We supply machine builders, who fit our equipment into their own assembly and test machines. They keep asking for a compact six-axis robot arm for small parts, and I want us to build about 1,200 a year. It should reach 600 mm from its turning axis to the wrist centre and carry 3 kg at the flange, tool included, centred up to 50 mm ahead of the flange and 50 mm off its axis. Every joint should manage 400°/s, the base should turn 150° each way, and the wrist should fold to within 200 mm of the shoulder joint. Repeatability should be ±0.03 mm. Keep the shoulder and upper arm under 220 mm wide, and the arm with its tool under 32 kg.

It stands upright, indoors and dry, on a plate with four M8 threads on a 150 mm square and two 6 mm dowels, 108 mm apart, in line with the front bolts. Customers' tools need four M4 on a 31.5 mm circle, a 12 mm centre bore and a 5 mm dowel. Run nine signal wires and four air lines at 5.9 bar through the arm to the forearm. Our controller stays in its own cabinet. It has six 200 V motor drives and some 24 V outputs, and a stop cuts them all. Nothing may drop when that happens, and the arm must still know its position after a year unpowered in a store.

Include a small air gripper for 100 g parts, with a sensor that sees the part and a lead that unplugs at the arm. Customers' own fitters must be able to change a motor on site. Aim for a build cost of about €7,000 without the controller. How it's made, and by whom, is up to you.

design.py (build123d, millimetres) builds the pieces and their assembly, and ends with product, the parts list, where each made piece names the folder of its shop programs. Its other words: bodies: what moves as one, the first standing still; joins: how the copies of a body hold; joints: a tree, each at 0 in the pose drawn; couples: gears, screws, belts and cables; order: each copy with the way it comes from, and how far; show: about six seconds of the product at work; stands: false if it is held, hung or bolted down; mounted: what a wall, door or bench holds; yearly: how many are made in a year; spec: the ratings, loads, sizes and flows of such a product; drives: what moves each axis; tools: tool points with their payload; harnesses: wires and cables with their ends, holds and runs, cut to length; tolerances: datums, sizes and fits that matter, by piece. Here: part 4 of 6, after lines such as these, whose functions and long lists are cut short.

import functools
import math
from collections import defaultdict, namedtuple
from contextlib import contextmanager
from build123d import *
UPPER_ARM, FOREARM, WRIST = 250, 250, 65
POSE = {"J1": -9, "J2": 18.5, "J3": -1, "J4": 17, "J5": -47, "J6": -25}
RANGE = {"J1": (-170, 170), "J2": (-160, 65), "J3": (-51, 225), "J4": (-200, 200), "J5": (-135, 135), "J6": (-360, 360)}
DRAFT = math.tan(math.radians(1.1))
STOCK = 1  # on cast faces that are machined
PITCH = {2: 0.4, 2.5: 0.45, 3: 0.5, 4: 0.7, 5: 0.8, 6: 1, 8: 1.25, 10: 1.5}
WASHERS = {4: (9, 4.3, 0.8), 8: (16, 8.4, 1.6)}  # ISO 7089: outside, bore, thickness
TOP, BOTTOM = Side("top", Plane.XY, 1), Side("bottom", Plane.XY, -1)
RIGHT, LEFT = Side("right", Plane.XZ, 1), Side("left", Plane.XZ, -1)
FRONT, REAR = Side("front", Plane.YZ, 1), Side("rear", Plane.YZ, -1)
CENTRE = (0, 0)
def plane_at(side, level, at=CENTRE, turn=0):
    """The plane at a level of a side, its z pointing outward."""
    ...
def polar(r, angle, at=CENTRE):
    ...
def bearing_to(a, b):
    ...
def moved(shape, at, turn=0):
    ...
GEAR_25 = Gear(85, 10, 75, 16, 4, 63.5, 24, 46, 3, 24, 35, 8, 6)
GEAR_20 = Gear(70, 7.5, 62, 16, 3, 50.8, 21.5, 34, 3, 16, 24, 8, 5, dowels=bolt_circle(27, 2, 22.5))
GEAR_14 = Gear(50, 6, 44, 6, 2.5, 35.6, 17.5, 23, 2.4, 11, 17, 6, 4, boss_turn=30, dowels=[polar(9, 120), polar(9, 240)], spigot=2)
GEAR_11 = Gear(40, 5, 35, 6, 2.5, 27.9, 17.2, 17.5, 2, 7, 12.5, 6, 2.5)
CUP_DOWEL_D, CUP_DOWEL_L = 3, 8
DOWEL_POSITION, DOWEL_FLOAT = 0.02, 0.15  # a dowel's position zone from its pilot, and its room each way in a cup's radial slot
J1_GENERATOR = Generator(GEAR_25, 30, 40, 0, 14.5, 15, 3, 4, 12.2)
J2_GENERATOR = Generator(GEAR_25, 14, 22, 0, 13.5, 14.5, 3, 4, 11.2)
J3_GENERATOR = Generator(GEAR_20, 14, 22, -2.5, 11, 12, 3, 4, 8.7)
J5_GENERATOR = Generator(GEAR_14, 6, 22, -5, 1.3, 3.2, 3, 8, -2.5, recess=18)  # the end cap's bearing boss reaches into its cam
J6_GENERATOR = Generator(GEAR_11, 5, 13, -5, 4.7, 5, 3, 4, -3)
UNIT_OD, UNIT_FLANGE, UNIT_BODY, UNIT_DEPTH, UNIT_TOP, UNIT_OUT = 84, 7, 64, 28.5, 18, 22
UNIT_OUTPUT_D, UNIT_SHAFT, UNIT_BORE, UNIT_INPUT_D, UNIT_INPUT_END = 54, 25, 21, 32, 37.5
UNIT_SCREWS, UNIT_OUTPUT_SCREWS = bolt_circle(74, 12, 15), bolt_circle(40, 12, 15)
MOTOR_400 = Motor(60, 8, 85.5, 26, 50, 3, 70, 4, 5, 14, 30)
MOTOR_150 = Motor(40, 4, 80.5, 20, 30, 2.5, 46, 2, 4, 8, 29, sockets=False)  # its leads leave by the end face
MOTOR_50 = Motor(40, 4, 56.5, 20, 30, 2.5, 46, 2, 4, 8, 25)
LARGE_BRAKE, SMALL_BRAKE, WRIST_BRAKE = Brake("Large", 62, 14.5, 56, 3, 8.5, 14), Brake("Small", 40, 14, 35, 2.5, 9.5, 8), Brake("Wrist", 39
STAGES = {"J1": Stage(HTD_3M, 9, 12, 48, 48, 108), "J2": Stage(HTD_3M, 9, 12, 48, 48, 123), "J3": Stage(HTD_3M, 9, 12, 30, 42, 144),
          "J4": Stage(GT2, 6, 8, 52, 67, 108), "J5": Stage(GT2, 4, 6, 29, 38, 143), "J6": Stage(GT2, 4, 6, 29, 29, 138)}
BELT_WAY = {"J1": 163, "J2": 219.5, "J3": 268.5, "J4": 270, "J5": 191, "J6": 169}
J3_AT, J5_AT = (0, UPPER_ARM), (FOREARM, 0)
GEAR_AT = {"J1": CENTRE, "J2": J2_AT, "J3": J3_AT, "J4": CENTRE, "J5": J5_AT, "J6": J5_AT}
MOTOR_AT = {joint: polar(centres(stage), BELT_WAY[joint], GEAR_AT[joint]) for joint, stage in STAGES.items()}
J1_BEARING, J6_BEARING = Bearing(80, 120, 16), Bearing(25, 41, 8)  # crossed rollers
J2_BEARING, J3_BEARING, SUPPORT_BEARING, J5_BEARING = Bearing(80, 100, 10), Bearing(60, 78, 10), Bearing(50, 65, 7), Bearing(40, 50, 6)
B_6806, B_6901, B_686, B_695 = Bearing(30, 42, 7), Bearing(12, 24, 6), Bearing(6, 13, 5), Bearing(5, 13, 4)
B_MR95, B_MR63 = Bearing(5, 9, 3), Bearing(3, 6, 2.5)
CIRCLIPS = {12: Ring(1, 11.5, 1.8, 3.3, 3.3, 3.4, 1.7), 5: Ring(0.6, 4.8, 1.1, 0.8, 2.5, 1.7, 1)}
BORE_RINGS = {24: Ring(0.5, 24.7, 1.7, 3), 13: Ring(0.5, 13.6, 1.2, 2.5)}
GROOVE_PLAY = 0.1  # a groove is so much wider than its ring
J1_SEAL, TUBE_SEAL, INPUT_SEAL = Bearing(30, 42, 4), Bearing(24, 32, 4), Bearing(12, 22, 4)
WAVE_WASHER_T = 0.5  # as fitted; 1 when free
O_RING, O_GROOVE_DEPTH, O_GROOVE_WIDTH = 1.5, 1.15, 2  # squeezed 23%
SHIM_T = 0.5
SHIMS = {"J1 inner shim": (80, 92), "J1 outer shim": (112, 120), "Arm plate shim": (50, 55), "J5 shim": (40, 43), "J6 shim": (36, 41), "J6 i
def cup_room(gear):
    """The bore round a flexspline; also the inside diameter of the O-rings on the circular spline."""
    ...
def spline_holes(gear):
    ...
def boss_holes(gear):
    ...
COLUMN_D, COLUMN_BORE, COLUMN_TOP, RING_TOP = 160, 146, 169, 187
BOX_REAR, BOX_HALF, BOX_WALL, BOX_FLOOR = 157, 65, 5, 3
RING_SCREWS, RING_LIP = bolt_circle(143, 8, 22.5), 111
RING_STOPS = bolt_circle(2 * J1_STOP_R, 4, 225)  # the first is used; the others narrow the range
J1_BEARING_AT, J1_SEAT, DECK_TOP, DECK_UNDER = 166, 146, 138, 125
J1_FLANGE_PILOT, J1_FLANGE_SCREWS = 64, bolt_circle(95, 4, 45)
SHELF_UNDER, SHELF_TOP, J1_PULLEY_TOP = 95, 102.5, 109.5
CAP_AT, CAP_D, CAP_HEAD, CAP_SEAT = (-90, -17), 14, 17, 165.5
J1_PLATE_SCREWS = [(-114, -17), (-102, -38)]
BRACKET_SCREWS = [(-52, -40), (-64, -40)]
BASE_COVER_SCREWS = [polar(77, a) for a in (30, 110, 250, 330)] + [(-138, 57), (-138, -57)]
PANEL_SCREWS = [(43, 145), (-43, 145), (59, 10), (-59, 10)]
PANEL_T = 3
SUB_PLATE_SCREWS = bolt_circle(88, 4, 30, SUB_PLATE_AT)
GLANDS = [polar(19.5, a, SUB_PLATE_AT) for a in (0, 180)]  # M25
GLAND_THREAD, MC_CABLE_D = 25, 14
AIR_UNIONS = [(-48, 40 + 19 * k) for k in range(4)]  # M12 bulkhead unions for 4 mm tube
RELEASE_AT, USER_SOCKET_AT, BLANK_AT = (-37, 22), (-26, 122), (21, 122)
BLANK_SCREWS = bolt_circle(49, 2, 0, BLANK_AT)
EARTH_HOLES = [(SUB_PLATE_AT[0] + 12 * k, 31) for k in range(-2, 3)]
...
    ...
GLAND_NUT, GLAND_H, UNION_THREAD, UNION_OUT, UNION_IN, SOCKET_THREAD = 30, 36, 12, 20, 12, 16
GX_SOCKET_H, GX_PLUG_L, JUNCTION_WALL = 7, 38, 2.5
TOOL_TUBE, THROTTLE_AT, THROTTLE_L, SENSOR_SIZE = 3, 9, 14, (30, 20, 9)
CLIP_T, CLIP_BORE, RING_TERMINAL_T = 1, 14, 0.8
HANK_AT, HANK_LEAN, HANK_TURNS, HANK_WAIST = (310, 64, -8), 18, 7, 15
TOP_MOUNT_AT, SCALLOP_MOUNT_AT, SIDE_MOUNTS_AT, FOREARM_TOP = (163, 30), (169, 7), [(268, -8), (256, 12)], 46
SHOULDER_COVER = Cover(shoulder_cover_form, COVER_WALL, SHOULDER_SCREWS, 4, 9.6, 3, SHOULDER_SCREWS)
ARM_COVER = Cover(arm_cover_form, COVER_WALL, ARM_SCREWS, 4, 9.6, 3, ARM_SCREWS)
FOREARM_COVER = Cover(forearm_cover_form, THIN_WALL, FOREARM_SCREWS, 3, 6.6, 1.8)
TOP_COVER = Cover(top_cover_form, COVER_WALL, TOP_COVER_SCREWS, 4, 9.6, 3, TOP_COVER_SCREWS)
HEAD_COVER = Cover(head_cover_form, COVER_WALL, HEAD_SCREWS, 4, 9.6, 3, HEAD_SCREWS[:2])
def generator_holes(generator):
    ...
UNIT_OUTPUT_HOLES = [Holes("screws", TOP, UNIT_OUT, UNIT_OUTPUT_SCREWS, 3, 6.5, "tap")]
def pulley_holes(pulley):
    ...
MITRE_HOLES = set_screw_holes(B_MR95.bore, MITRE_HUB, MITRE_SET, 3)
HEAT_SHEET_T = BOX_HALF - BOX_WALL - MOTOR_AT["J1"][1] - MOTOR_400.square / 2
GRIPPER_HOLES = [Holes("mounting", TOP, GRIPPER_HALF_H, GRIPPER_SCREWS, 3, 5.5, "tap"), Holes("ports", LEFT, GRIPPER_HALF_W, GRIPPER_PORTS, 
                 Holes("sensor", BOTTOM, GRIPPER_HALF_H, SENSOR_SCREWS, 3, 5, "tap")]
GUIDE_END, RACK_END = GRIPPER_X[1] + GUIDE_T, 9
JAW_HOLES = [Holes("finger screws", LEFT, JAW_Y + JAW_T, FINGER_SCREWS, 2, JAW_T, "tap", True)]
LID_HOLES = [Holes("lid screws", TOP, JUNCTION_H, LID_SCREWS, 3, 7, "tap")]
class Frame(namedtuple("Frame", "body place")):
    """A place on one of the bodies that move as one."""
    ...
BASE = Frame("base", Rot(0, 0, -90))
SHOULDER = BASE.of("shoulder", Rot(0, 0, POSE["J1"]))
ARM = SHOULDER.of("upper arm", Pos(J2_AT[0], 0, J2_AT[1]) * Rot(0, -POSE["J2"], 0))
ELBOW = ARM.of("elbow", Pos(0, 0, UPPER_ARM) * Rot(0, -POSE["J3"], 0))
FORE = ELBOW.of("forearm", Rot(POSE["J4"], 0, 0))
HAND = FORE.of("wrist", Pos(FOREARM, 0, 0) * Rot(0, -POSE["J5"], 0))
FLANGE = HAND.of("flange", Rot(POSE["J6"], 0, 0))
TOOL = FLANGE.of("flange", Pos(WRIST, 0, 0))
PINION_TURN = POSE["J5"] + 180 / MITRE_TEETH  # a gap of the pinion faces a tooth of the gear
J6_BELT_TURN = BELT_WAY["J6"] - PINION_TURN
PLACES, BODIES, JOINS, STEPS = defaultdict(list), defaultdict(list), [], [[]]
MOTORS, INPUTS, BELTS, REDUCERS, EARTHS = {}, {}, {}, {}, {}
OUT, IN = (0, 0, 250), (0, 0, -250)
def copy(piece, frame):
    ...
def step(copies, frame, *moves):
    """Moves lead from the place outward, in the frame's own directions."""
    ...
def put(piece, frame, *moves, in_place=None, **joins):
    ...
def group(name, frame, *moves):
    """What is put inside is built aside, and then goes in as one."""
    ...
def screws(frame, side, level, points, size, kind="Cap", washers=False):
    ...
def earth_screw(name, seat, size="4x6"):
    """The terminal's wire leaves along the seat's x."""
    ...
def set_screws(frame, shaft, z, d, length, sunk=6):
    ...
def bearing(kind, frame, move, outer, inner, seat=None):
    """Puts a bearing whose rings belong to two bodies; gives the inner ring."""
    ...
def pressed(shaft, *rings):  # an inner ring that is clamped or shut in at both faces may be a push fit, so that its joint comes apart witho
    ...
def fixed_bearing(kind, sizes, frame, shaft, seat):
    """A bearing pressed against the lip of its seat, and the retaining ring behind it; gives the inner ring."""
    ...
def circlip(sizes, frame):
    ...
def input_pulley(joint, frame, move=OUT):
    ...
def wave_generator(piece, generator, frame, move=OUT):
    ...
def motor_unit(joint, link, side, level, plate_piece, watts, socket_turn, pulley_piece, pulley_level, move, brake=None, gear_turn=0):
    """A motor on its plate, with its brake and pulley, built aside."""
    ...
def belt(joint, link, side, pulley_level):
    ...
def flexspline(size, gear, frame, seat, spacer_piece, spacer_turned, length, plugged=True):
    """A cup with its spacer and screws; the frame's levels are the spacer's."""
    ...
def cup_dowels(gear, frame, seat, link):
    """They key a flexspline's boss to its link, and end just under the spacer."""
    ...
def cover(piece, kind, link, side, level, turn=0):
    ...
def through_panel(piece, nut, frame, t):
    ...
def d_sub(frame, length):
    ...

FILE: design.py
def cable_plate(frame):
    put("Cable plate", frame)
    screws(frame, TOP, CABLE_PLATE.t, CABLE_PLATE_SCREWS, "4x6", "Button")


def fit_j1():
    put("Base", BASE)
    gear = BASE.on(BOTTOM, -J1_SEAT)
    put("Circular spline 25", gear, IN)
    screws(BASE, TOP, J1_SEAT, spline_holes(GEAR_25), "4x20")
    with group("J1 output", BASE):
        hub = put("J1 hub", SHOULDER)
        put("Dowel 5x20", SHOULDER.up(HUB_TOP - 10, HUB_DOWEL), press=hub)
        put("J1 inner shim", SHOULDER.up(J1_BEARING_AT - SHIM_T))
        pressed(hub, bearing("J1 bearing", BASE.up(J1_BEARING_AT), OUT, "base", "shoulder"))
        tube = put("J1 cable tube", SHOULDER, press=hub)
        cup = put("Flexspline 25", SHOULDER.on(BOTTOM, -J1_SEAT))
        under = J1_BOSS_AT - GEAR_25.boss_t
        put("J1 spacer", SHOULDER.on(BOTTOM, -under))
        screws(SHOULDER, BOTTOM, J1_SPACER.outside[0][1] - under, boss_holes(GEAR_25), "6x16")
    put("J1 outer shim", BASE.up(HUB_TOP))
    put("J1 ring", BASE)
    screws(BASE, TOP, RING_TOP - 7, RING_SCREWS, "6x20")
    screws(BASE, TOP, RING_TOP, RING_STOPS[:1], "8x16")
    shaft = BASE.up(0, turn=BELT_WAY["J1"]).of("J1 input")
    with group("J1 input", BASE, IN):  # the generator goes in last
        flange = put("J1 seal flange", BASE)
        put("O-ring 61", BASE.up(J1_SEAL_FLANGE.grooves[0][1] + O_GROOVE_WIDTH / 2), in_place="opened")
        upper_ring = bearing("Bearing 6806", BASE.up(J1_CIRCLIP[2] + B_6806.width + 1), OUT, "base", shaft.body, flange)
        with group("J1 shaft", BASE):  # a sleeve through the empty lower seat backs the inner ring
            pressed(spindle := put("J1 input shaft", shaft), upper_ring)
            put("Shaft seal 24", shaft.up(TUBE_SEAL_AT), press=spindle)
            REDUCERS["J1"] = [wave_generator("Wave generator 25 hollow", J1_GENERATOR, shaft.on(BOTTOM, -J1_SEAT)), cup]
        pressed(spindle, bearing("Bearing 6806", BASE.up(J1_CIRCLIP[2]), IN, "base", shaft.body, flange))  # by both its rings at once
        put("Circlip", shaft.up(J1_CIRCLIP[2] - 1.5), in_place="opened")
        put("Shaft seal 30", BASE.up(J1_SEAL_FLANGE.start), IN, press=flange)
        input_pulley("J1", shaft.up(J1_SHAFT.start), IN)
    screws(BASE, BOTTOM, -J1_SEAL_FLANGE.outside[0][1], J1_FLANGE_SCREWS, "4x16")
    put("J1 tube mouth", SHOULDER.on(BOTTOM, -J1_TUBE.start), press=tube)
    level = SHELF_UNDER - J1_PLATE.t
    motor_unit("J1", BASE, TOP, level, "J1 motor plate", 400, 270, "Large motor pulley", J1_SHAFT.start, IN)
    belt("J1", BASE, TOP, J1_SHAFT.start)
    screws(BASE, BOTTOM, -level, J1_PLATE_SCREWS, "4x12", washers=True)
    put("Thick washer", BASE.up(SHELF_TOP, CAP_AT))
    screws(BASE, TOP, SHELF_TOP + THICK_WASHER_T, [CAP_AT], "4x14")
    put("Hole plug", BASE.up(CAP_SEAT, CAP_AT), press="Base-1")
    put("Heat sheet", BASE.on(LEFT, BOX_HALF - BOX_WALL - HEAT_SHEET_T, (MOTOR_AT["J1"][0], 58)), (0, 120, 0), glue=MOTORS["J1"].stator)
    with group("cable bracket", BASE, IN):
        bracket = put("Base cable bracket", BASE.up(SHELF_UNDER))
        put("Clinch nut", BASE.up(SHELF_UNDER, BASE_EARTH), press=bracket)
    screws(BASE, BOTTOM, BRACKET_T - SHELF_UNDER, BRACKET_SCREWS, "4x8")
    earth_screw("base", BASE.on(BOTTOM, BRACKET_T - SHELF_UNDER, BASE_EARTH, 180))


def fit_shoulder():
    with group("shoulder", SHOULDER):
        put("Cable bush", SHOULDER.up(WELL_FLOOR), (0, 0, 30), (-35, 0, 0), (0, 0, 150), press=put("Shoulder", SHOULDER))
        screws(SHOULDER, BOTTOM, -SHOULDER_UNDER - 0.5, [SHOULDER_STOP], "10x16")
        for side, level, points in J2_BUFFERS:
            step([copy("J2 buffer", SHOULDER.on(side, level, p)) for p in points], SHOULDER.on(side))
    screws(SHOULDER, TOP, HUB_SPOT, HUB_SCREWS, "8x25", washers=True)
    for p in ACCESS_HOLES:
        put("Access plug", SHOULDER.up(ROOF, p), press="Shoulder-1")
    floor = SHOULDER.up(SHOULDER_FLOOR)
    with group("battery unit", floor, (0, 0, 6), (16, 0, 0), (0, 0, 60), (-150, 0, 0)):
        tray = put("Battery tray", floor)
        for p in moved(BOARD_SCREWS, BOARD_AT):
            put("Standoff", floor.up(0, p), IN, press=tray)
        for p in (BATTERY_CLIP_SCREW, SHOULDER_EARTH):
            put("Clinch nut", floor.on(BOTTOM, 0, p), press=tray)
        clip = put("Battery clip", floor.up(TRAY.t, BATTERY_AT))
        put("Battery", floor.on(LEFT, 0, (BATTERY_AT[0], TRAY.t + CLIP_T + BATTERY_D / 2)), clamp=clip)
        screws(floor, TOP, TRAY.t + 2 * CLIP_T, [BATTERY_CLIP_SCREW], "4x6", "Button")
        put("Battery board", floor.up(STANDOFF_H, BOARD_AT))
        screws(floor, TOP, STANDOFF_H + BOARD_T, moved(BOARD_SCREWS, BOARD_AT), "3x6", "Button")
    screws(floor, TOP, TRAY.t, TRAY_SCREWS, "4x8")
    earth_screw("shoulder", floor.up(TRAY.t, SHOULDER_EARTH))


def fit_pitch_joint(joint, link, child, size, gear, seat, wall, housing, flange_screws, turn, spacer_turned, seal_flange_turned, generator, lengths):
    """J2 and J3: the reducer in the right cheek, and the hollow arm plate in the left."""
    axis, inside = link.on(RIGHT, 0, GEAR_AT[joint], turn), child.on(RIGHT)
    shaft = link.on(RIGHT, 0, GEAR_AT[joint], BELT_WAY[joint]).of(f"{joint} input")
    put("Arm plate shim", link.on(LEFT, wall + ARM_PLATE.start + SUPPORT_BEARING.width, GEAR_AT[joint]))
    put("Arm plate", link.on(LEFT, wall, GEAR_AT[joint], turn))
    screws(link, LEFT, wall + ARM_PLATE.outside[-1][1], moved(ARM_PLATE_SCREWS, GEAR_AT[joint], turn), "4x12")
    put(f"{joint} spline housing", axis)
    screws(axis, TOP, housing.outside[-1][1], flange_screws, f"{gear.screw}x{lengths[0]}")
    cup = flexspline(size, gear, inside, seat, f"{joint} spacer", spacer_turned, lengths[1])
    put("Wave washer", inside.up(INPUT_SHAFT.start - WAVE_WASHER_T))
    put(f"O-ring {cup_room(gear)}", axis.up(seat - O_GROOVE_DEPTH / 2))
    put(f"Circular spline {size}", axis.up(seat))
    with group(f"{joint} input", axis):
        spindle = put("Input shaft", shaft)
        pressed(spindle, bearing("Bearing 686", inside.up(INPUT_SHAFT.start), IN, child.body, shaft.body))
        REDUCERS[joint] = [wave_generator(f"Wave generator {size}", generator, shaft.up(seat)), cup]
        with group(f"{joint} seal flange", axis):
            flange = put(f"{joint} seal flange", axis)
            pressed(spindle, fixed_bearing("Bearing 6901", B_6901, axis.up(OUTER_JOURNAL), shaft, flange))
            put(f"O-ring {cup_room(gear)}", axis.up(SPLINE_FACE + O_GROOVE_DEPTH / 2), IN)
        circlip(B_6901, shaft.up(OUTER_JOURNAL))
        put("Shaft seal 12", axis.on(BOTTOM, -SEAL_END), IN, press=flange)
    screws(axis, TOP, seal_flange_turned.outside[0][1], spline_holes(gear), f"{gear.screw}x20")
    input_pulley(joint, shaft.up(PULLEY_AT))


def fit_j2():
    with group("upper arm", ARM):
        arm = put("Upper arm", ARM)
        bearing("J2 bearing", ARM.on(RIGHT, J2_HOUSING.start), OUT, ARM.body, SHOULDER.body, arm)
        bearing("Support bearing", ARM.on(LEFT, J2_WALL + ARM_PLATE.start), OUT, ARM.body, SHOULDER.body, arm)
        for p in BUMPERS:
            put("Bumper", ARM.on(FRONT, BUMPER_SEAT, p), press=arm)
    fit_pitch_joint("J2", SHOULDER, ARM, 25, GEAR_25, J2_SEAT, J2_WALL, J2_HOUSING, J2_FLANGE_SCREWS, LOBE_TURN, J2_SPACER, J2_SEAL_FLANGE, J2_GENERATOR, (12, 16))
    put("Lead bush", SHOULDER.on(RIGHT, J2_FLOOR, J2_BRAKE_HOLE), press="Shoulder-1")
    motor_unit("J2", SHOULDER, RIGHT, J2_PLATE_SEAT, "J2 motor plate", 400, 180, "Large motor pulley", PULLEY_AT, OUT, LARGE_BRAKE)
    belt("J2", SHOULDER, RIGHT, PULLEY_AT)
    screws(SHOULDER, RIGHT, J2_PLATE_SEAT + J2_PLATE.t, moved(J2_PLATE_SCREWS, MOTOR_AT["J2"]), "4x12", washers=True)
    cable_plate(SHOULDER.on(LEFT, SHOULDER_TIE_SEAT, SHOULDER_TIE_AT, SHOULDER_TIE_TURN))

def fit_j3():
    with group("elbow", ARM):
        elbow = put("Elbow", ELBOW)
        cup_dowels(GEAR_20, ELBOW.on(RIGHT), J3_SEAT, elbow)
        bearing("J3 bearing", ELBOW.on(RIGHT, J3_HOUSING.start), OUT, ELBOW.body, ARM.body, elbow)
        bearing("Support bearing", ELBOW.on(LEFT, J3_WALL + ARM_PLATE.start), OUT, ELBOW.body, ARM.body, elbow)
        screws(ELBOW, LEFT, J3_STOP_SEAT, J3_STOPS, "8x10")
    fit_pitch_joint("J3", ARM, ELBOW, 20, GEAR_20, J3_SEAT, J3_WALL, J3_HOUSING, J3_FLANGE_SCREWS, 90, J3_SPACER, J3_SEAL_FLANGE, J3_GENERATOR, (10, 14))
    put("Lead bush", ARM.on(RIGHT, J3_PLATE_SEAT + STOCK, J3_BRAKE_HOLE), press="Upper arm-1")
    motor_unit("J3", ARM, RIGHT, J3_PLATE_SEAT, "Elbow motor plate", 150, 270, "J3 motor pulley", PULLEY_AT, OUT, SMALL_BRAKE)
    belt("J3", ARM, RIGHT, PULLEY_AT)
    screws(ARM, RIGHT, J3_PLATE_SEAT + ELBOW_PLATE.t, moved(SMALL_PLATE_SCREWS, MOTOR_AT["J3"]), "4x12", washers=True)
    cable_plate(ARM.on(LEFT, ARM_TIE_SEAT, ARM_TIE_AT, 270))
    earth_screw("arm", ARM.on(LEFT, ARM_EARTH_SEAT, ARM_EARTH, 270))


def fit_j4():
    seat, shaft = ELBOW.on(FRONT, J4_SEAT), ELBOW.on(FRONT, J4_SEAT, turn=BELT_WAY["J4"]).of("J4 input")
    with group("J4 reducer", seat):
        REDUCERS["J4"] = [copy("J4 reducer input", shaft), copy("J4 reducer output", FORE.on(FRONT, J4_SEAT))]
        step([copy("J4 reducer housing", seat), *REDUCERS["J4"]], seat)
        input_pulley("J4", shaft.up(-UNIT_INPUT_END), IN)
    screws(seat, TOP, UNIT_FLANGE, UNIT_SCREWS, "3x12")
    level = J4_PLATE_SEAT + ELBOW_PLATE.t
    motor_unit("J4", ELBOW, FRONT, -level, "Elbow motor plate", 50, 180, "J4 motor pulley", J4_SEAT - UNIT_INPUT_END, IN, WRIST_BRAKE)
    belt("J4", ELBOW, FRONT, J4_SEAT - UNIT_INPUT_END)
    screws(ELBOW, REAR, level, moved(SMALL_PLATE_SCREWS, MOTOR_AT["J4"]), "4x12", washers=True)
    with group("forearm", seat):
        forearm = put("Forearm", FORE)
        put("Dowel 3x8", FORE.on(RIGHT, 0, J5_AT).up(J5_CAP_TOP - CUP_DOWEL_L, J5_DOWEL), press=forearm)
        tube = put("J4 cable tube", FORE.on(FRONT), IN, glue=forearm)
    screws(FORE, FRONT, ROOT_INSIDE, UNIT_OUTPUT_SCREWS, "3x10")
    for side, level in ((REAR, -J4_TUBE.start), (FRONT, J4_TUBE_END)):
        put("Tube mouth", FORE.on(side, level), press=tube)
    put("Cable bridge", ELBOW.on(FRONT, -BRIDGE_SEAT - CABLE_BRIDGE.t), IN)
    screws(ELBOW, REAR, BRIDGE_SEAT + CABLE_BRIDGE.t, BRIDGE_SCREWS, "4x8", "Button")
    earth_screw("elbow", ELBOW.on(REAR, ELBOW_EARTH_SEAT, ELBOW_EARTH, 190))
    earth_screw("forearm", FORE.on(RIGHT, WRIST_PLATE_SEAT, FOREARM_EARTH, 90))
    put("Forearm plug", FORE.on(FRONT, GAP_END), press="Forearm-1")


def mitre_cartridge(name, frame, case_piece, case_turned, shaft, shaft_piece, belted=False):
    """A shaft that carries a pulley has the larger outer bearing, and a circlip beyond it."""
    with group(f"{name} cartridge", frame):
        case, outer_at = put(case_piece, frame), case_turned.inside[-2][1]
        ring = bearing("Bearing MR95", frame.up(MITRE_BACK), IN, frame.body, shaft.body, case)
        with group(f"{name} shaft", frame, IN):
            pressed(spindle := put(shaft_piece, shaft), ring)
            put("Mitre gear", shaft)
            set_screws(shaft, B_MR95.bore, MITRE_SET, 3, 3)
        pressed(spindle, bearing("Bearing 695" if belted else "Bearing MR95", frame.up(outer_at), OUT, frame.body, shaft.body, case))  # by both its rings at once
        if belted:
            circlip(B_695, shaft.up(outer_at))
    screws(frame, TOP, case_turned.outside[1][1], CARTRIDGE_SCREWS, "2x6")


def fit_wrist():
    nose, output = HAND.on(FRONT), FLANGE.on(FRONT)
    with group("wrist", FORE.on(FRONT)):
        body = put("Wrist body", HAND)
        cup_dowels(GEAR_14, HAND.on(RIGHT), J5_SEAT, body)
        for side in (RIGHT, LEFT):
            bearing("J5 bearing", HAND.on(side, J5_JOURNAL), OUT, HAND.body, FORE.body, body)
        put("Grease plug", HAND, glue=body)  # pushed home on liquid gasket, and pulled by its M4 thread
        mitre_cartridge("J6 gear", nose.up(0, turn=90), "Bearing cartridge", CARTRIDGE, nose.of("J6 input"), "J6 input shaft")
        gear = HAND.on(REAR, -J6_SEAT)
        generator = wave_generator("Wave generator 11", J6_GENERATOR, gear.of("J6 input"), IN)
        with group("wrist nose", nose):  # the cup is in its spline before the generator enters it
            put("Wrist nose", nose)
            put("J6 shim", nose.up(J6_BEARING_AT - SHIM_T))
            with group("J6 output", nose):
                pressed(put("J6 hub", output), bearing("J6 bearing", nose.up(J6_BEARING_AT), OUT, HAND.body, FLANGE.body))
                REDUCERS["J6"] = [generator, flexspline(11, GEAR_11, FLANGE.on(REAR, -J6_SEAT), 0, "Wrist spacer", WRIST_SPACER, 8)]
            put("Circular spline 11", gear)
            screws(gear, TOP, GEAR_11.width, spline_holes(GEAR_11), "2.5x10")
        put("Bearing retainer", nose)
        screws(nose, TOP, J6_BEARING_END - 2.2, NOSE_SCREWS, "3x30")
        put("J6 inner shim", output.up(J6_BEARING_END))
        with group("tool flange", output):  # the dowel is pressed on the bench, not against the J6 bearing
            flange = put("Tool flange", output)
            put("Dowel 5x10", output.up(WRIST - 5, TOOL_DOWEL), press=flange)
        screws(output, TOP, WRIST - 2.8, FLANGE_SCREWS, "2.5x8")

    right, left = FORE.on(RIGHT, 0, J5_AT), FORE.on(LEFT, 0, J5_AT)
    shaft, pinion = right.up(0, turn=BELT_WAY["J5"]).of("J5 input"), FORE.on(LEFT, 0, J5_AT, PINION_TURN).of("J6 pinion")
    put("J5 spline housing", right)
    mitre_cartridge("J6 pinion", HAND.on(LEFT), "Pinion cartridge", PINION_CARTRIDGE, pinion, "J6 pinion shaft", belted=True)
    put("J5 shim", left.up(J5_SHOULDER))
    put("Wrist trunnion", left)
    screws(left, TOP, UNDER_PULLEY, TRUNNION_SCREWS, "3x8")
    cup = flexspline(14, GEAR_14, HAND.on(RIGHT), J5_SEAT, "J5 spacer", J5_SPACER, 10, plugged=False)
    put("Small wave washer", HAND.on(RIGHT, J5_SHAFT.start - WAVE_WASHER_T))
    put("Circular spline 14", right.up(J5_SEAT))
    with group("J5 input", right):
        spindle = put("J5 input shaft", shaft)
        pressed(spindle, bearing("Bearing MR63", right.up(J5_SHAFT.start), IN, HAND.body, shaft.body))
        REDUCERS["J5"] = [wave_generator("Wave generator 14", J5_GENERATOR, shaft.up(J5_SEAT)), cup]
        with group("J5 end cap", right):
            pressed(spindle, fixed_bearing("Bearing 695", B_695, right.up(J5_OUTER_JOURNAL), shaft, put("J5 end cap", right)))
        circlip(B_695, shaft.up(J5_OUTER_JOURNAL))
    screws(right, TOP, J5_HEAD_SEAT, spline_holes(GEAR_14), "2.5x10")
    screws(right, TOP, J5_CAP_TOP, J5_REAR_SCREWS, "4x10")
    screws(right, TOP, J5_CAP_TOP, J5_FRONT_SCREWS, "2.5x10", "Button")

    for joint, side, axle, brake, turn in (("J5", RIGHT, shaft, WRIST_BRAKE, 0), ("J6", LEFT, pinion, WRIST_BRAKE, J6_BELT_TURN)):
        input_pulley(joint, axle.up(WRIST_PULLEY_AT))
        motor_unit(joint, FORE, side, WRIST_PLATE_SEAT, "Wrist motor plate", 50, 180, "Wrist motor pulley", WRIST_PULLEY_AT, OUT, brake, turn)
        belt(joint, FORE, side, WRIST_PULLEY_AT)
        screws(FORE, side, WRIST_PLATE_SEAT + WRIST_PLATE.t, moved(WRIST_PLATE_SCREWS, MOTOR_AT[joint]), "4x12", washers=True)


PANEL = BASE.on(FRONT, -BOX_REAR - PANEL_T)  # its z points into the base


def fit_covers():
    put("Lamp", ELBOW.up(LAMP_SEAT, LAMP_AT))
    face = FORE.on(USER_FACE)
    with group("user plate", face, (0, 0, 8), (0, 60, 0)):  # its fittings are made tight on the bench
        put("User plate", face)
        step([copy("Small air fitting" if p[0] > 0 else "Air fitting", face.up(USER_T, p)) for p in USER_PORTS], face)
        step([copy("Barb elbow", face.on(BOTTOM, 0, p, 270)) for p in USER_PORTS], face, IN)
    screws(face, TOP, USER_T, USER_SCREWS, "3x10")
    d_sub(face.up(USER_T, USER_D_SUB_AT), 6)
    with group("connector plate", PANEL, IN):
        put("Connector plate", PANEL)
        for p in AIR_UNIONS:
            through_panel("Air union", "Union nut", PANEL.on(BOTTOM, 0, p), PANEL_T)
        through_panel("Round socket", "Socket nut", PANEL.on(BOTTOM, 0, RELEASE_AT), PANEL_T)
        put("Shorting plug", PANEL.on(BOTTOM, 2, RELEASE_AT))
        d_sub(PANEL.on(BOTTOM, 0, USER_SOCKET_AT), 5)
        put("Blanking plate", PANEL.up(-PANEL_T), IN)
        with group("sub plate", PANEL, IN):
            put("Connector sub plate", PANEL.up(-PANEL_T))
            for p in GLANDS:
                through_panel("Cable gland", "Gland nut", PANEL.on(BOTTOM, PANEL_T, p, 90), PANEL_T)
            for name, p in zip(("signal screen", "plate", "power screen"), EARTH_HOLES[::2]):
                earth_screw(name, PANEL.up(0, p, bearing_to(p, EARTH_TOWARD)), "3x4")
        screws(PANEL, BOTTOM, PANEL_T, SUB_PLATE_SCREWS + BLANK_SCREWS, "3x6")
    screws(PANEL, BOTTOM, 0, PANEL_SCREWS, "4x10")
    put("Base bottom cover", BASE.on(BOTTOM, -BOX_FLOOR))
    screws(BASE, BOTTOM, BASE_COVER_T - BOX_FLOOR, BASE_COVER_SCREWS, "3x8", "Countersunk")
    put("Elbow bottom cover", ELBOW.on(BOTTOM, ELBOW_UNDER), (0, 0, 3), (-120, 0, 0))
    step([copy("Button screw M3x6", ELBOW.on(BOTTOM, ELBOW_UNDER + BOTTOM_COVER.t, p)) for p in BOTTOM_COVER_SCREWS], ELBOW, (0, 0, -20))
    cover("Shoulder top cover", TOP_COVER, SHOULDER, SLOPE, 0)
    cover("Head cover", HEAD_COVER, ELBOW, REAR, ELBOW_REAR, 180)
    for side, turn in ((RIGHT, 0), (LEFT, 180)):
        cover(f"{side.name.title()} shoulder cover", SHOULDER_COVER, SHOULDER, side, CHEEK_OUT)
        cover("Arm cover", ARM_COVER, ARM, side, CHEEK_OUT, turn)
        cover("Forearm cover", FOREARM_COVER, FORE, side, FOREARM_HALF)


JUNCTION = ELBOW.up(ELBOW_PAD_TOP + SHELF_T)
THROTTLES = [TOOL.on(LEFT, GRIPPER_HALF_W, p, turn) for p, turn in zip(GRIPPER_PORTS, (312, 335))]
HANK = FORE.of(FORE.body, Pos(*HANK_AT) * Rot(0, HANK_LEAN, 0))
SENSOR_MOUNT = TOOL.on(LEFT, SENSOR_SIZE[1] / 2, (69, -17.5))
TOP_MOUNTS = [FORE.of(FORE.body, Pos(*TOP_MOUNT_AT, FOREARM_TOP + (FOREARM_HALF + STOCK - TOP_MOUNT_AT[1]) * DRAFT) * Rot(-math.degrees(DRAFT), 0, 0)),
              FORE.up(SCALLOP_FLOOR, SCALLOP_MOUNT_AT)]
SIDE_MOUNTS = [FORE.on(LEFT, FOREARM_HALF + FOREARM_COVER_H, p, 270) for p in SIDE_MOUNTS_AT]


def fit_tool():
    face = TOOL.on(FRONT)
    put("Tool adapter", face)
    screws(face, TOP, ADAPTER_T - 5, TOOL_SCREWS, "4x12")
    put("Tool block", TOOL)
    screws(TOOL, TOP, BLOCK_TOP - 4.5, BLOCK_SCREWS, "4x16")
    jaws = [TOOL.of("left jaw"), TOOL.of("right jaw", Rot(180, 0, 0))]
    with group("gripper", TOOL, (0, 0, -60)):
        step([copy("Gripper body", TOOL), *[copy("Gripper jaw", jaw) for jaw in jaws]], TOOL)
        for jaw in jaws:
            put("Finger", jaw, (0, 40, 0))
            screws(jaw, LEFT, JAW_Y + JAW_T + 3, FINGER_SCREWS, "2x6")
        for port in THROTTLES:
            put("Speed controller", port)
        put("Part sensor", TOOL, IN)
        screws(TOOL, BOTTOM, GRIPPER_HALF_H + SENSOR_SIZE[2] - 3, SENSOR_SCREWS, "3x10")
    screws(TOOL, TOP, BLOCK_TOP - 3.5, GRIPPER_SCREWS, "3x30")
    put("User shelf", ELBOW.up(ELBOW_PAD_TOP))
    screws(JUNCTION, TOP, -6, ELBOW_PAD_SCREWS, "4x12")
    with group("junction box", JUNCTION):
        put("Junction box", JUNCTION)
        for p in JUNCTION_PLUGS:
            through_panel("Round socket", "Socket nut", JUNCTION.on(FRONT, JUNCTION_X[1], p, 90), JUNCTION_WALL)
    screws(JUNCTION, TOP, JUNCTION_WALL, JUNCTION_SCREWS, "3x8")
    put("Junction lid", JUNCTION.up(JUNCTION_H))
    screws(JUNCTION, TOP, JUNCTION_H + LID_H - 4, LID_SCREWS, "3x10")
    for p in JUNCTION_PLUGS:
        put("Round plug", JUNCTION.on(FRONT, JUNCTION_X[1] + 2, p), (0, 0, 40))
    put("User plug", FORE.on(USER_FACE, USER_T, USER_D_SUB_AT), (0, 0, 20), press="User socket-1")  # held by its contacts' friction
    for mounts, under in ((TOP_MOUNTS, "Forearm-1"), (SIDE_MOUNTS, "Forearm cover-2"), ([SENSOR_MOUNT], "Part sensor-1")):
        for mount in mounts:
            put("Tie mount", mount, (0, 0, 40), glue=under)
    for z in (-14, 4, 12):
        put("Hank tie", HANK.up(z), in_place="tied")


for fit in (fit_j1, fit_shoulder, fit_j2, fit_j3, fit_j4, fit_wrist, fit_covers, fit_tool):
    fit()


# ================================================================ what is made, and what is bought
def made(material, finish, *names):
    return {name: {"folder": name.lower().replace(" ", "_"), "material": material, "finish": finish} for name in names}


def bought(name, material, finish, grams=None, threads=(), **words):
    return {"bought": name, "material": material, "finish": finish, **({"grams": grams} if grams else {}), **({"threads": threads} if threads else {}), **words}


def thread(male, d, pitch, low, high):
    return {"male": male, "d": d, "pitch": pitch, "from": [0, 0, low], "to": [0, 0, high]}


def tapped(cuts):
    return [{"male": False, "d": cut.d, "pitch": PITCH[cut.d], **{key: [round(v, 3) for v in plane_at(cut.side, level, p).origin]
             for key, level in (("from", cut.level), ("to", cut.level - cut.depth))}} for cut in cuts for p in cut.points]


def reducer_set(size, ratio, torque, grams, generators):  # catalogue splines; the cup's boss and the generator's hub are to the robot maker's order
    name = f"strain wave reducer for robots, cup of size {size}, ratio {ratio}, rated {torque} N m"
    return {f"Circular spline {size}": bought(name, "cast iron", "grey steel", grams[0]), f"Flexspline {size}": bought(name, "alloy steel", "bright steel", grams[1]),
            **{f"Wave generator {size}{kind}": bought(name, "bearing steel", "bright steel", grams[2], tapped(generator_holes(g))) for kind, g in generators.items()}}


def unit(name, **parts):
    return {part.replace("_", " "): bought(name, *data) for part, data in parts.items()}


def servo(watts, torque, stator, rotor, ends="sockets"):
    name = f"AC servo motor 200 V {watts} W, {torque} N m, 6000 rpm, with 17-bit absolute encoder and {ends}"
    return {f"Motor {watts} W stator": bought(name, "aluminium", "black paint", stator), f"Motor {watts} W rotor": bought(name, "steel", "bright steel", rotor)}


# The 695 and the MR95 are pressed at both rings, and so have a wider radial clearance than normal (C3, MC4).
BEARINGS = {  # sizes, name, grams
    "J1 bearing": (J1_BEARING, "crossed roller bearing RB8016UU, sealed, 80 x 120 x 16", 700),
    "J2 bearing": (J2_BEARING, "thin section ball bearing 6816-2RS, 80 x 100 x 10", 150),
    "J3 bearing": (J3_BEARING, "thin section ball bearing 6812-2RS, 60 x 78 x 10", 105),
    "Support bearing": (SUPPORT_BEARING, "thin section ball bearing 6810-2RS, 50 x 65 x 7", 50),
    "J5 bearing": (J5_BEARING, "thin section ball bearing 6708-2RS, 40 x 50 x 6", 23),
    "J6 bearing": (J6_BEARING, "crossed roller bearing RB2508UU, sealed, 25 x 41 x 8", 50),
    "Bearing 6806": (B_6806, "thin section ball bearing 6806-2Z, 30 x 42 x 7", 25),
    "Bearing 6901": (B_6901, "BEARING 6901", 11),
    "Bearing 686": (B_686, "BEARING 686", 2.7),
    "Bearing 695": (B_695, "miniature ball bearing 695-2RS C3, 5 x 13 x 4", 2.3),
    "Bearing MR95": (B_MR95, "miniature ball bearing MR95-2RS MC4, 5 x 9 x 3", 0.6),
    "Bearing MR63": (B_MR63, "miniature ball bearing MR63-2Z, 3 x 6 x 2.5", 0.3)}
STANDARDS = {"Cap": "ISO4762", "Earth": "ISO4762", "Button": "ISO7380", "Countersunk": "ISO10642", "Set": "ISO4026"}
PIECES = {
    **made("aluminium A356", "#e9e9e6 paint", "Base", "Shoulder", "Upper arm", "Elbow", "Forearm"),
    **made("ABS", "#e6e6e0 plastic", "Right shoulder cover", "Left shoulder cover", "Shoulder top cover", "Arm cover", "Head cover", "Forearm cover"),
    **made("aluminium 6061-T6", "#e9e9e6 paint", "Wrist body", "Wrist nose", "Bearing retainer", "User plate"),
    **made("aluminium 5052-H32", "#e9e9e6 paint", "Elbow bottom cover"),
    **made("aluminium 6061-T6", "aluminium", "Bearing cartridge", "Pinion cartridge"),
    **made("aluminium 7075-T6", "aluminium", "Wrist trunnion"),
    **made("aluminium 6061-T6", "#161616 anodised", "Tool adapter", "Tool block", "User shelf"),
    **made("stainless steel 303", "stainless steel", "J1 ring", "Tool flange", "Grease plug", "J4 cable tube"),
    **made("steel C45", "blackened steel", "J1 hub", "J1 spacer", "J2 spacer", "J3 spacer", "Wrist spacer", "J2 spline housing", "J3 spline housing", "J6 hub",
           "J5 spacer", "J5 spline housing", "J5 end cap",
           "J1 seal flange", "J2 seal flange", "J3 seal flange", "Arm plate", "J1 input shaft", "Input shaft", "J5 input shaft", "J6 input shaft", "J6 pinion shaft"),
    **made("case-hardening steel 16MnCr5", "blackened steel", "J1 cable tube"),
    **made("mild steel S235", "zinc steel", "J1 motor plate", "J2 motor plate", "Elbow motor plate", "Wrist motor plate"),
    **made("steel DC01", "zinc steel", "Base cable bracket", "Cable plate", "Cable bridge", "Battery tray", "Base bottom cover"),
    **made("steel DC01", "#e9e9e6 paint", "Connector plate", "Connector sub plate", "Blanking plate"),
    **made("acetal (POM)", "#ddd3bd plastic", "Finger"),
    **made("FR4", "green", "Battery board"),
    **servo(400, 1.27, 1000, 250), **servo(150, 0.48, 480, 100, "flying leads"), **servo(50, 0.16, 270, 50),
    **reducer_set(25, 80, 63, (210, 84, 126), {"": J2_GENERATOR, " hollow": J1_GENERATOR}),
    **reducer_set(20, 50, 25, (130, 56, 84), {"": J3_GENERATOR}),
    **reducer_set(14, 50, 5.4, (45, 18, 27), {"": J5_GENERATOR}),
    **reducer_set(11, 50, 3.5, (25, 10, 15), {"": J6_GENERATOR}),
    **unit("strain wave reducer, hollow unit 17 with crossed roller bearing and gap-sealed input, 50 to 1, 16 N m, starting torque 0.06 N m",
           J4_reducer_housing=("steel", "grey steel", 680), J4_reducer_output=("steel", "bright steel", 200, tapped(UNIT_OUTPUT_HOLES)), J4_reducer_input=("steel", "bright steel", 120)),
    **unit("thin spring-applied brake 1.3 N m, 24 V 7 W, bore 14", Large_brake_magnet=("steel", "zinc steel", 220), Large_brake_disc=("steel", "grey steel", 45)),
    **unit("thin spring-applied brake 0.5 N m, 24 V 5 W, bore 8", Small_brake_magnet=("steel", "zinc steel", 90), Small_brake_disc=("steel", "grey steel", 15)),
    **unit("thin spring-applied brake 0.16 N m, 24 V 4 W, bore 8", Wrist_brake_magnet=("steel", "zinc steel", 85), Wrist_brake_disc=("steel", "grey steel", 15)),
    **{f"{kind} {ring} ring": bought(name, "bearing steel", "bright steel", round(grams * share, 2))
       for kind, (_, name, grams) in BEARINGS.items() for ring, share in (("outer", 0.72), ("inner", 0.28))},
    **{name: bought(f"timing pulley round-tooth {p.stage.tooth.pitch} mm, {p.teeth} teeth, for a belt {p.stage.width} wide, bore {p.bore}, "
                    + ("two flanges" if p.flanged else "no flanges"), "aluminium", "aluminium", threads=tapped(pulley_holes(p))) for name, p in PULLEYS.items()},
    **{f"{joint} belt": bought(f"timing belt round-tooth {s.tooth.pitch} mm, {s.width} wide, endless, {s.belt_teeth * s.tooth.pitch} long, {s.belt_teeth} teeth",
                               "rubber", "black rubber", flexible=True) for joint, s in STAGES.items()},
    "Mitre gear": bought("bevel gear, mitre, module 0.8, 20 teeth, bore 5, hardened", "steel", "blackened steel", threads=tapped(MITRE_HOLES)),
    **{f"Shaft seal {s.bore}": bought(f"rotary shaft seal {s.bore} x {s.od} x {s.width}, nbr", "rubber NBR", "black rubber") for s in (J1_SEAL, TUBE_SEAL, INPUT_SEAL)},
    **{f"O-ring {d}": bought(f"O-ring {d} x {O_RING} NBR", "rubber NBR", "black rubber") for d in (J1_FLANGE_PILOT - 3, cup_room(GEAR_25), cup_room(GEAR_20))},
    "Wave washer": bought("wave washer for a 13 mm bearing seat", "spring steel", "blackened steel", flexible=True),
    "Small wave washer": bought("wave washer for a 6 mm bearing seat", "spring steel", "blackened steel", flexible=True),
    "Circlip": bought("shaft circlip DIN 471 30 x 1.5, groove 28.6 x 1.6", "spring steel", "blackened spring steel", 3.2, flexible=True),
    **{f"Circlip {d}": bought(f"shaft circlip DIN 471 {d} x {ring.t}, groove {ring.groove} x {ring.t + GROOVE_PLAY:g}", "spring steel", "blackened spring steel", flexible=True)
       for d, ring in CIRCLIPS.items()},
    **{f"Retaining ring {d}": bought(f"flat-wire internal retaining ring for a {d} bore, {ring.t} thick, groove {ring.groove} x {ring.t + GROOVE_PLAY:g}",
                                     "spring steel", "blackened spring steel", flexible=True) for d, ring in BORE_RINGS.items()},
    **{name: {"bought": f"{STANDARDS[name.split()[0]]} {name.split()[-1]}"} for name in PLACES if " screw " in name},
    **{f"Washer M{d}": {"bought": f"ISO7089 M{d}"} for d in WASHERS},  # hardness class 300 HV
    **{f"Dowel {size}": {"bought": f"ISO2338 {size}"} for size in ("5x20", "5x10", "3x8")}, "Standoff": {"bought": "STANDOFF M3x8"},
    "Hole plug": bought("ribbed hole plug 14 mm", "rubber EPDM", "#e6e6e0 plastic"),
    "Access plug": bought(f"ribbed hole plug {HUB_SPOT_D} mm", "rubber EPDM", "#e6e6e0 plastic"),
    "Forearm plug": bought("ribbed hole plug 48 mm", "rubber EPDM", "#e6e6e0 plastic"),
    "Bumper": bought("push-in urethane bumper 7.6 x 2.5", "rubber", "dark grey rubber"),
    "J2 buffer": bought("urethane buffer 12 x 8, 95 Shore A, with steel stud M4 x 4", "TPU", "#e6e6e0 plastic", 1.6, [thread(True, 4, PITCH[4], 0, -BUFFER_STUD)]),
    "Heat sheet": bought("soft thermal pad 36 x 50 x 4, self-adhesive", "silicone", "grey rubber"),
    "Cable gland": bought("long nylon gland M25 x 1.5 for a 14 mm cable", "PA6", "black plastic", 19, [thread(True, GLAND_THREAD, 1.5, 0, -10)]),
    "Gland nut": bought("lock nut M25 x 1.5, nylon", "PA6", "black plastic", 3, [thread(False, GLAND_THREAD, 1.5, 0, 6)]),
    "Air union": bought("push-in bulkhead union for 4 mm tube, M12 x 1", "brass", "nickel", 12, [thread(True, UNION_THREAD, 1, 0, -UNION_IN)]),
    "Union nut": bought("panel nut M12 x 1", "brass", "nickel", threads=[thread(False, UNION_THREAD, 1, 0, 4)]),
    "Round socket": bought("circular panel socket GX16, 7 pins, 5 A", "zinc", "nickel", 9, [thread(True, SOCKET_THREAD, 1, 0, -8), thread(True, SOCKET_THREAD, 1, 2, GX_SOCKET_H)]),
    "Socket nut": bought("panel nut M16 x 1", "brass", "nickel", threads=[thread(False, SOCKET_THREAD, 1, 0, 3)]),
    "Round plug": bought("circular cable plug GX16, 7 pins, 5 A", "zinc", "nickel", 17, [thread(False, SOCKET_THREAD, 1, 0, 5)]),
    "Shorting plug": bought("circular shorting plug GX16, 7 pins", "zinc", "nickel", 12, [thread(False, SOCKET_THREAD, 1, 0, 5)]),
    "User socket": bought("D-sub panel socket, 9 pins, solder cups", "steel", "nickel", 7),
    "Small air fitting": bought("push-in fitting M5 for 3 mm tube", "brass", "nickel", 3, [thread(True, 5, PITCH[5], 0, -2.9)]),
    "Air fitting": bought("push-in fitting M5 for 4 mm tube", "brass", "nickel", 3, [thread(True, 5, PITCH[5], 0, -2.9)]),
    "Barb elbow": bought("swivel barb elbow M5 for 4 mm tube", "brass", "nickel", 2, [thread(True, 5, PITCH[5], 0, -2.9)]),
    "Speed controller": bought("one-way flow control elbow M3 for 3 mm tube", "brass", "nickel", 4, [thread(True, 3, PITCH[3], 0, -2.5)]),
    "Lamp": bought("LED pilot lamp 24 V 15 mA with JST GH socket, amber, M8", "PC", "#e8a33a plastic", 4, [thread(True, 8, PITCH[8], 0, -6)]),
    "Battery": bought("lithium thionyl chloride battery ER14505, 3.6 V 2.4 Ah, not rechargeable, with leads", "steel", "#6a4c93 plastic", 19),

    "Tie mount": bought("self-adhesive cable tie mount 12 x 12", "PA6", "white plastic"),
    **{name: bought(f"laminated peelable shim {bore} x {od}, 0.8 peeled to about {SHIM_T}", "stainless steel", "stainless steel") for name, (bore, od) in SHIMS.items()},
    **{f"Spacer plug {d}": bought(f"ribbed sealing plug {d} mm", "rubber NBR", "black rubber") for d in (5, 10)},
    "Clinch nut": {"bought": "CLINCH M4"},
    "Thick washer": bought("thick washer DIN 7349, 4.3 x 12 x 1.6", "steel", "zinc steel"),
    "Lead bush": bought("rubber lead-through bush 4 x 6.5", "rubber", "black rubber"),
    "User plug": bought("moulded D-sub cable plug, 9 pins", "PVC", "black plastic"),
    "Hank tie": bought("cable tie 2.5 x 100", "PA6", "black plastic", flexible=True),
    "Cable bush": bought("push-in nylon cable bush 21 x 28 with rounded lip", "PA6", "white plastic"),
    "J1 tube mouth": bought("push-on nylon end bush for 3/4 in EMT conduit", "PA6", "white plastic"),
    "Tube mouth": bought("push-on nylon end bush for 20 mm conduit", "PA6", "white plastic"),
    "Battery clip": bought("open nylon snap clip 14 mm, 10 wide, M4", "PA6", "black plastic", flexible=True),
    **unit("parallel gripper with double-acting air cylinder and jaw switch, bore 10, 4 mm stroke, jaws coupled by rack and pinion",
           Gripper_body=("aluminium", "#161616 anodised", 95, tapped(GRIPPER_HOLES)),
           Gripper_jaw=("steel", "blackened steel", 6, tapped(JAW_HOLES))),
    "Part sensor": bought("photoelectric sensor 24 V 20 mA with 2 m lead", "PBT", "black plastic", 10),
    "Junction box": bought("ABS junction box 54 x 66 x 26", "ABS", "#d8d5c8 plastic", threads=tapped(LID_HOLES)),
    "Junction lid": bought("lid of the ABS junction box 54 x 66", "ABS", "#d8d5c8 plastic"),
}


def dowelled(side, seat, pilot, d, dowels, into=-1):
    """Dowel holes that are held close to their pilot: the seat is datum A, the pilot datum B."""
    def point(level, at):
        return [round(v, 3) for v in plane_at(side, level, at).origin]

    return {"datums": [point(seat, polar(CUP_DOWEL_D, bearing_to(pilot, dowels[0]), dowels[0])), point(seat + into, polar(d / 2, 90, pilot))],
            "features": [{"at": point(seat - 1, p), "d": CUP_DOWEL_D, "size": "H7", "position": DOWEL_POSITION} for p in dowels]}


# The links' dowel holes are reamed in the set-up that bores their pilot; the end cap's is reamed in a jig that sits on its pilot.
TOLERANCES = {"Elbow": dowelled(RIGHT, J3_BOSS_AT, CENTRE, GEAR_20.bore, GEAR_20.dowels),
              "Wrist body": dowelled(RIGHT, J5_BOSS_AT, CENTRE, GEAR_14.bore, GEAR_14.dowels),
              "Forearm": dowelled(RIGHT, J5_WALL, J5_AT, J5_PILOT, moved([J5_DOWEL], J5_AT)),
              "J5 end cap": dowelled(BOTTOM, -J5_WALL, CENTRE, GEAR_14.od, [J5_DOWEL], into=1)}


# ================================================================ axes and drives
# The link before, the link after, the axis in the latter's frame; reducer ratio, rated and peak N m, degrees a second, brake.
# The brakes hold 104, 35, 10.3, 10.5 and 8 N m at J2 to J6, each less than its reducer's peak.
Drive = namedtuple("Drive", "link child axis ratio rated peak speed brake")
DRIVES = {"J1": Drive(BASE, SHOULDER, (0, 0, 1), 80, 63, 137, 450, False), "J2": Drive(SHOULDER, ARM, (0, -1, 0), 80, 63, 137, 450, True),
          "J3": Drive(ARM, ELBOW, (0, -1, 0), 50, 25, 56, 514, True), "J4": Drive(ELBOW, FORE, (1, 0, 0), 50, 5.5, 21, 553, True),
          "J5": Drive(FORE, HAND, (0, -1, 0), 50, 5.4, 18, 553, True), "J6": Drive(HAND, FLANGE, (1, 0, 0), 50, 3.5, 8.3, 720, True)}


def hinge(name, link, frame, axis=(0, 0, 1), **words):
    return {"name": name, "type": "hinge", "on": link.body, "moves": frame.body, "at": frame.point(0, 0, 0), "axis": frame.way(*axis), **words}


JOINTS, COUPLES = [], []
for joint, drive in DRIVES.items():
    wheel, axle = INPUTS[joint]
    JOINTS += [hinge(joint, drive.link, drive.child, drive.axis, range=[end - POSE[joint] for end in RANGE[joint]]),
               hinge(f"{joint} input", drive.link, drive.child.of(f"{joint} input"), drive.axis),
               hinge(f"{joint} rotor", FORE if joint == "J6" else drive.link, MOTORS[joint].axis)]
    COUPLES.append({"follows": f"{joint} input", "drive": joint, "ratio": -drive.ratio, "between": REDUCERS[joint], "unit": True})
    if joint == "J6":  # the J6 motor also turns when J5 does, to keep the flange still; its couple follows J6 alone
        JOINTS.append(hinge(axle.body, HAND, axle))
        COUPLES.append({"follows": axle.body, "drive": "J6 input", "ratio": -1, "between": ["Mitre gear-2", "Mitre gear-1"]})
    COUPLES.append({"follows": f"{joint} rotor", "drive": axle.body, "between": [MOTORS[joint].pulley, wheel], "belt": BELTS[joint]})
JOINTS += [{"name": name, "type": "slide", "on": TOOL.body, "moves": body, "at": TOOL.point(GUIDE_END, 0, 0), "axis": TOOL.way(0, way, 0), "range": [0, JAW_TRAVEL]}
           for name, body, way in (("grip", "left jaw", 1), ("second jaw", "right jaw", -1))]
COUPLES.append({"follows": "second jaw", "drive": "grip", "ratio": 1, "between": ["Gripper jaw-2", "Gripper jaw-1"], "unit": True})


# ================================================================ wiring
# The controller stands in a cabinet of its own. It holds the fuses and drivers, and its two-channel stop circuit cuts the drivers; the brakes then close by spring.
#   200 V three-phase, one driver a motor, by the power cable: J1 and J2 2.8 A (8.5 peak), J3 1.5 A (4.5), J4 to J6 0.6 A (1.8).
#   24 V, one output each, by the power cable: brake J2 0.3 A, brake J3 0.2 A, brakes J4 to J6 together 0.6 A; lamp 15 mA.
#   The brakes' feeds loop through pins 1 to 6 of the release socket, and pin 7 is their common 0 V: 24 V from pin 2, 4 or 6 to pin 7 opens J2, J3 or J4 to J6 without the cabinet.
#   5 V, 0.1 A an encoder, and an RS-485 pair to each driver's encoder input, by the signal cable; the pairs are twisted and screened up to each motor.
#   3.6 V, 30 uA an encoder, from the battery through the battery board.
#   Earth by the power cable to the connector plate, to a screw of its own on each of the five castings, and to each motor.
#   Both cabinet cables and the user wires part from the arm's harness at plugs behind the connector plate; tails and hoses let the plate come 70 off the base.
#   The arm's harness is finished and tested on the bench: its plugs in the base pass the J1 tube one by one, and those in the forearm the J4 tube.
#   Nine user wires (30 V, 1 A) and four air tubes (0.59 MPa) run from the connector plate to the forearm.
#   User wires 1 to 3 serve the part sensor through the junction box, and 4 to 6 the jaw switch: 24 V, 0 V, signal.
def end(on, by, frame, at=(0, 0, 0), out=(0, 0, 1), row=(1, 0, 0), **words):
    return {"on": on, "by": by, "at": frame.point(*at), "out": frame.way(*out), "row": frame.way(*row), **words}


def spot(frame, at, along, **words):
    return {**words, "at": frame.point(*at), "along": frame.way(*Vector(along).normalized())}


def frame_of(name):
    piece, count = name.rsplit("-", 1)
    return Frame(None, PLACES[piece][int(count) - 1])


def via(frame, *points):
    return [frame.point(*p) for p in points]


def guarded(*run):
    """A run that bends over J2 or J3 lies in a spiral guard. Those that twist in J1 and J4 are greased and left unbound, so that each wire twists by itself."""
    return {"via": list(run), "cover": "grey spiral"}


MOTOR_WIRES = {"J1": (MOTOR_400, 20, 2.8), "J2": (MOTOR_400, 20, 2.8), "J3": (MOTOR_150, 22, 1.5), **dict.fromkeys(("J4", "J5", "J6"), (MOTOR_50, 26, 0.6))}
BRAKES = {"J2": ("Large brake magnet-1", LARGE_BRAKE), "J3": ("Small brake magnet-1", SMALL_BRAKE),
          **{joint: (f"Wrist brake magnet-{k}", WRIST_BRAKE) for k, joint in enumerate(("J4", "J5", "J6"), 1)}}
BRAKE_LEADS = {"J2": ("J2 brake", 28, 0.3), "J3": ("J3 brake", 28, 0.2), "J4-6": ("brake splice", 26, 0.6)}  # far end, gauge, amps
FLEX = "PTFE flex 600 V"  # all wires that lie beside the motor phases
PHASES = [("U", "red"), ("V", "white"), ("W", "black")]
ENCODER_CORES = [("5V", "red", 0.1), ("0V", "black", 0.1), ("D+", "blue", 0.02), ("D-", "violet", 0.02), ("SCREEN", "grey", 0)]
BACKUP_CORES = [("BAT+", "orange", 0.001), ("BAT-", "brown", 0.001)]
MOTOR_PLUGS, SIGNAL_PLUGS = ([f"{kind} plug {k}" for k in (1, 2, 3)] for kind in ("motor", "signal"))  # each serves two axes
POWER_PLUGS, SMALL_PLUGS = [*MOTOR_PLUGS, "brake plug", "earth plug"], [*SIGNAL_PLUGS, "user plug"]
# In the base the pairs stand upright in two rows, where a hand reaches them through the rear opening
PLUG_AT = {name: (-108 - 8 * k, y) for row, y in ((POWER_PLUGS, -16), (SMALL_PLUGS, -31)) for k, name in enumerate(row)}
BASE_PAIRS = {**dict.fromkeys(POWER_PLUGS, ("Micro-Fit 2x4", "Power cable")), "earth plug": ("Micro-Fit 2x3", "Power cable"),
              **dict.fromkeys(SIGNAL_PLUGS, ("DF11 10", "Signal cable")), "user plug": ("DF11 10", "User leads")}
# Inline pairs: the plug, the other harness, and where the halves meet, z toward the arm's harness
INLINE = {**{name: (*pair, BASE.on(BOTTOM, -56, PLUG_AT[name], 90)) for name, pair in BASE_PAIRS.items()},
          "J3 motor": ("Micro-Fit 2x2", "J3 leads", ARM.up(160, (-17, 81))), "J3 encoder": ("Micro-Fit 2x4", "J3 leads", ARM.up(160, (-31, 84), 90)),
          "user out": ("DF11 10", "Forearm leads", FORE.on(LEFT, 0, (98, 31)))}
CABLE_ENDS = {"power": (150, -140, 7.5), "signal": (150, -105, 7.5)}  # they go on to the cabinet
HANK_LOOP = [(way * x, way * z) for way in (-1, 1) for x, z in ((7, 13), (14, 38), (0, 51), (-14, 38), (-7, 13))]


def inline(harness, **words):
    """A harness's halves of the inline pairs."""
    way = 1 if harness == "Arm" else -1
    return {name: {"by": by, "at": frame.point(0, 0, 0), "out": frame.way(0, 0, way), "row": frame.way(1, 0, 0), "body": frame.body,
                   "mates": f"{other if way > 0 else 'Arm'}.{name}", "keyed": f"sleeve marked {name}", **words}
            for name, (by, other, frame) in INLINE.items() if harness in ("Arm", other)}


def pins_of(plugs, each):
    return [f"{plug}.{pin}" for plug in plugs for pin in range(1, each + 1)]


def earth_ring(name, size=4):
    return end(EARTHS[name], f"ring M{size}", frame_of(EARTHS[name]), (0, 0, -RING_TERMINAL_T), (1, 0, 0), (0, 0, 1))


def motor_cores(joint):
    return [(joint + net, colour, MOTOR_WIRES[joint][2]) for net, colour in PHASES] + [("PE", "green-yellow", 0)]


def encoder_cable(joint, start, to, first=1):
    """Two twisted pairs and the screen's drain wire."""
    return {"kind": "5x0.08 screened twisted pair robot cable 600 V", "d": 2.6, "from": start, "to": to,
            "cores": [[f"{joint}_{net}", str(first + k), str(k + 1), colour, amps] for k, (net, colour, amps) in enumerate(ENCODER_CORES)]}


# What each pin of the plugs in the base carries: net, colour, amps, and in the arm its gauge and its far end
MOTOR_PINS = dict(zip(pins_of(MOTOR_PLUGS, 8), [
    (*core, gauge, f"{joint} motor.{pin}") for joint, (_, gauge, _) in MOTOR_WIRES.items() for pin, core in enumerate(motor_cores(joint), 1)]))
BRAKE_PINS = dict(zip(pins_of(["brake plug"], 6), [
    (net, colour, amps, gauge, f"{to}.{pin}") for joint, (to, gauge, amps) in BRAKE_LEADS.items() for net, colour, pin in ((f"{joint}BK", "yellow", 1), ("BK0V", "blue", 2))]))
LAMP_PINS = {"brake plug.7": ("LAMP+", "red", 0.015, 28, "lamp.1"), "brake plug.8": ("LAMP-", "blue", 0.015, 28, "lamp.2")}
EARTH_PINS = {f"earth plug.{pin}": ("PE", "green-yellow", 0, 20, f"{link} earth.1") for pin, link in enumerate(("base", "shoulder", "arm", "elbow", "forearm"), 1)}
USER_PINS = {f"user plug.{pin}": (f"USER{pin}", "grey", 0.5, 26, f"user out.{pin}") for pin in range(1, 10)}
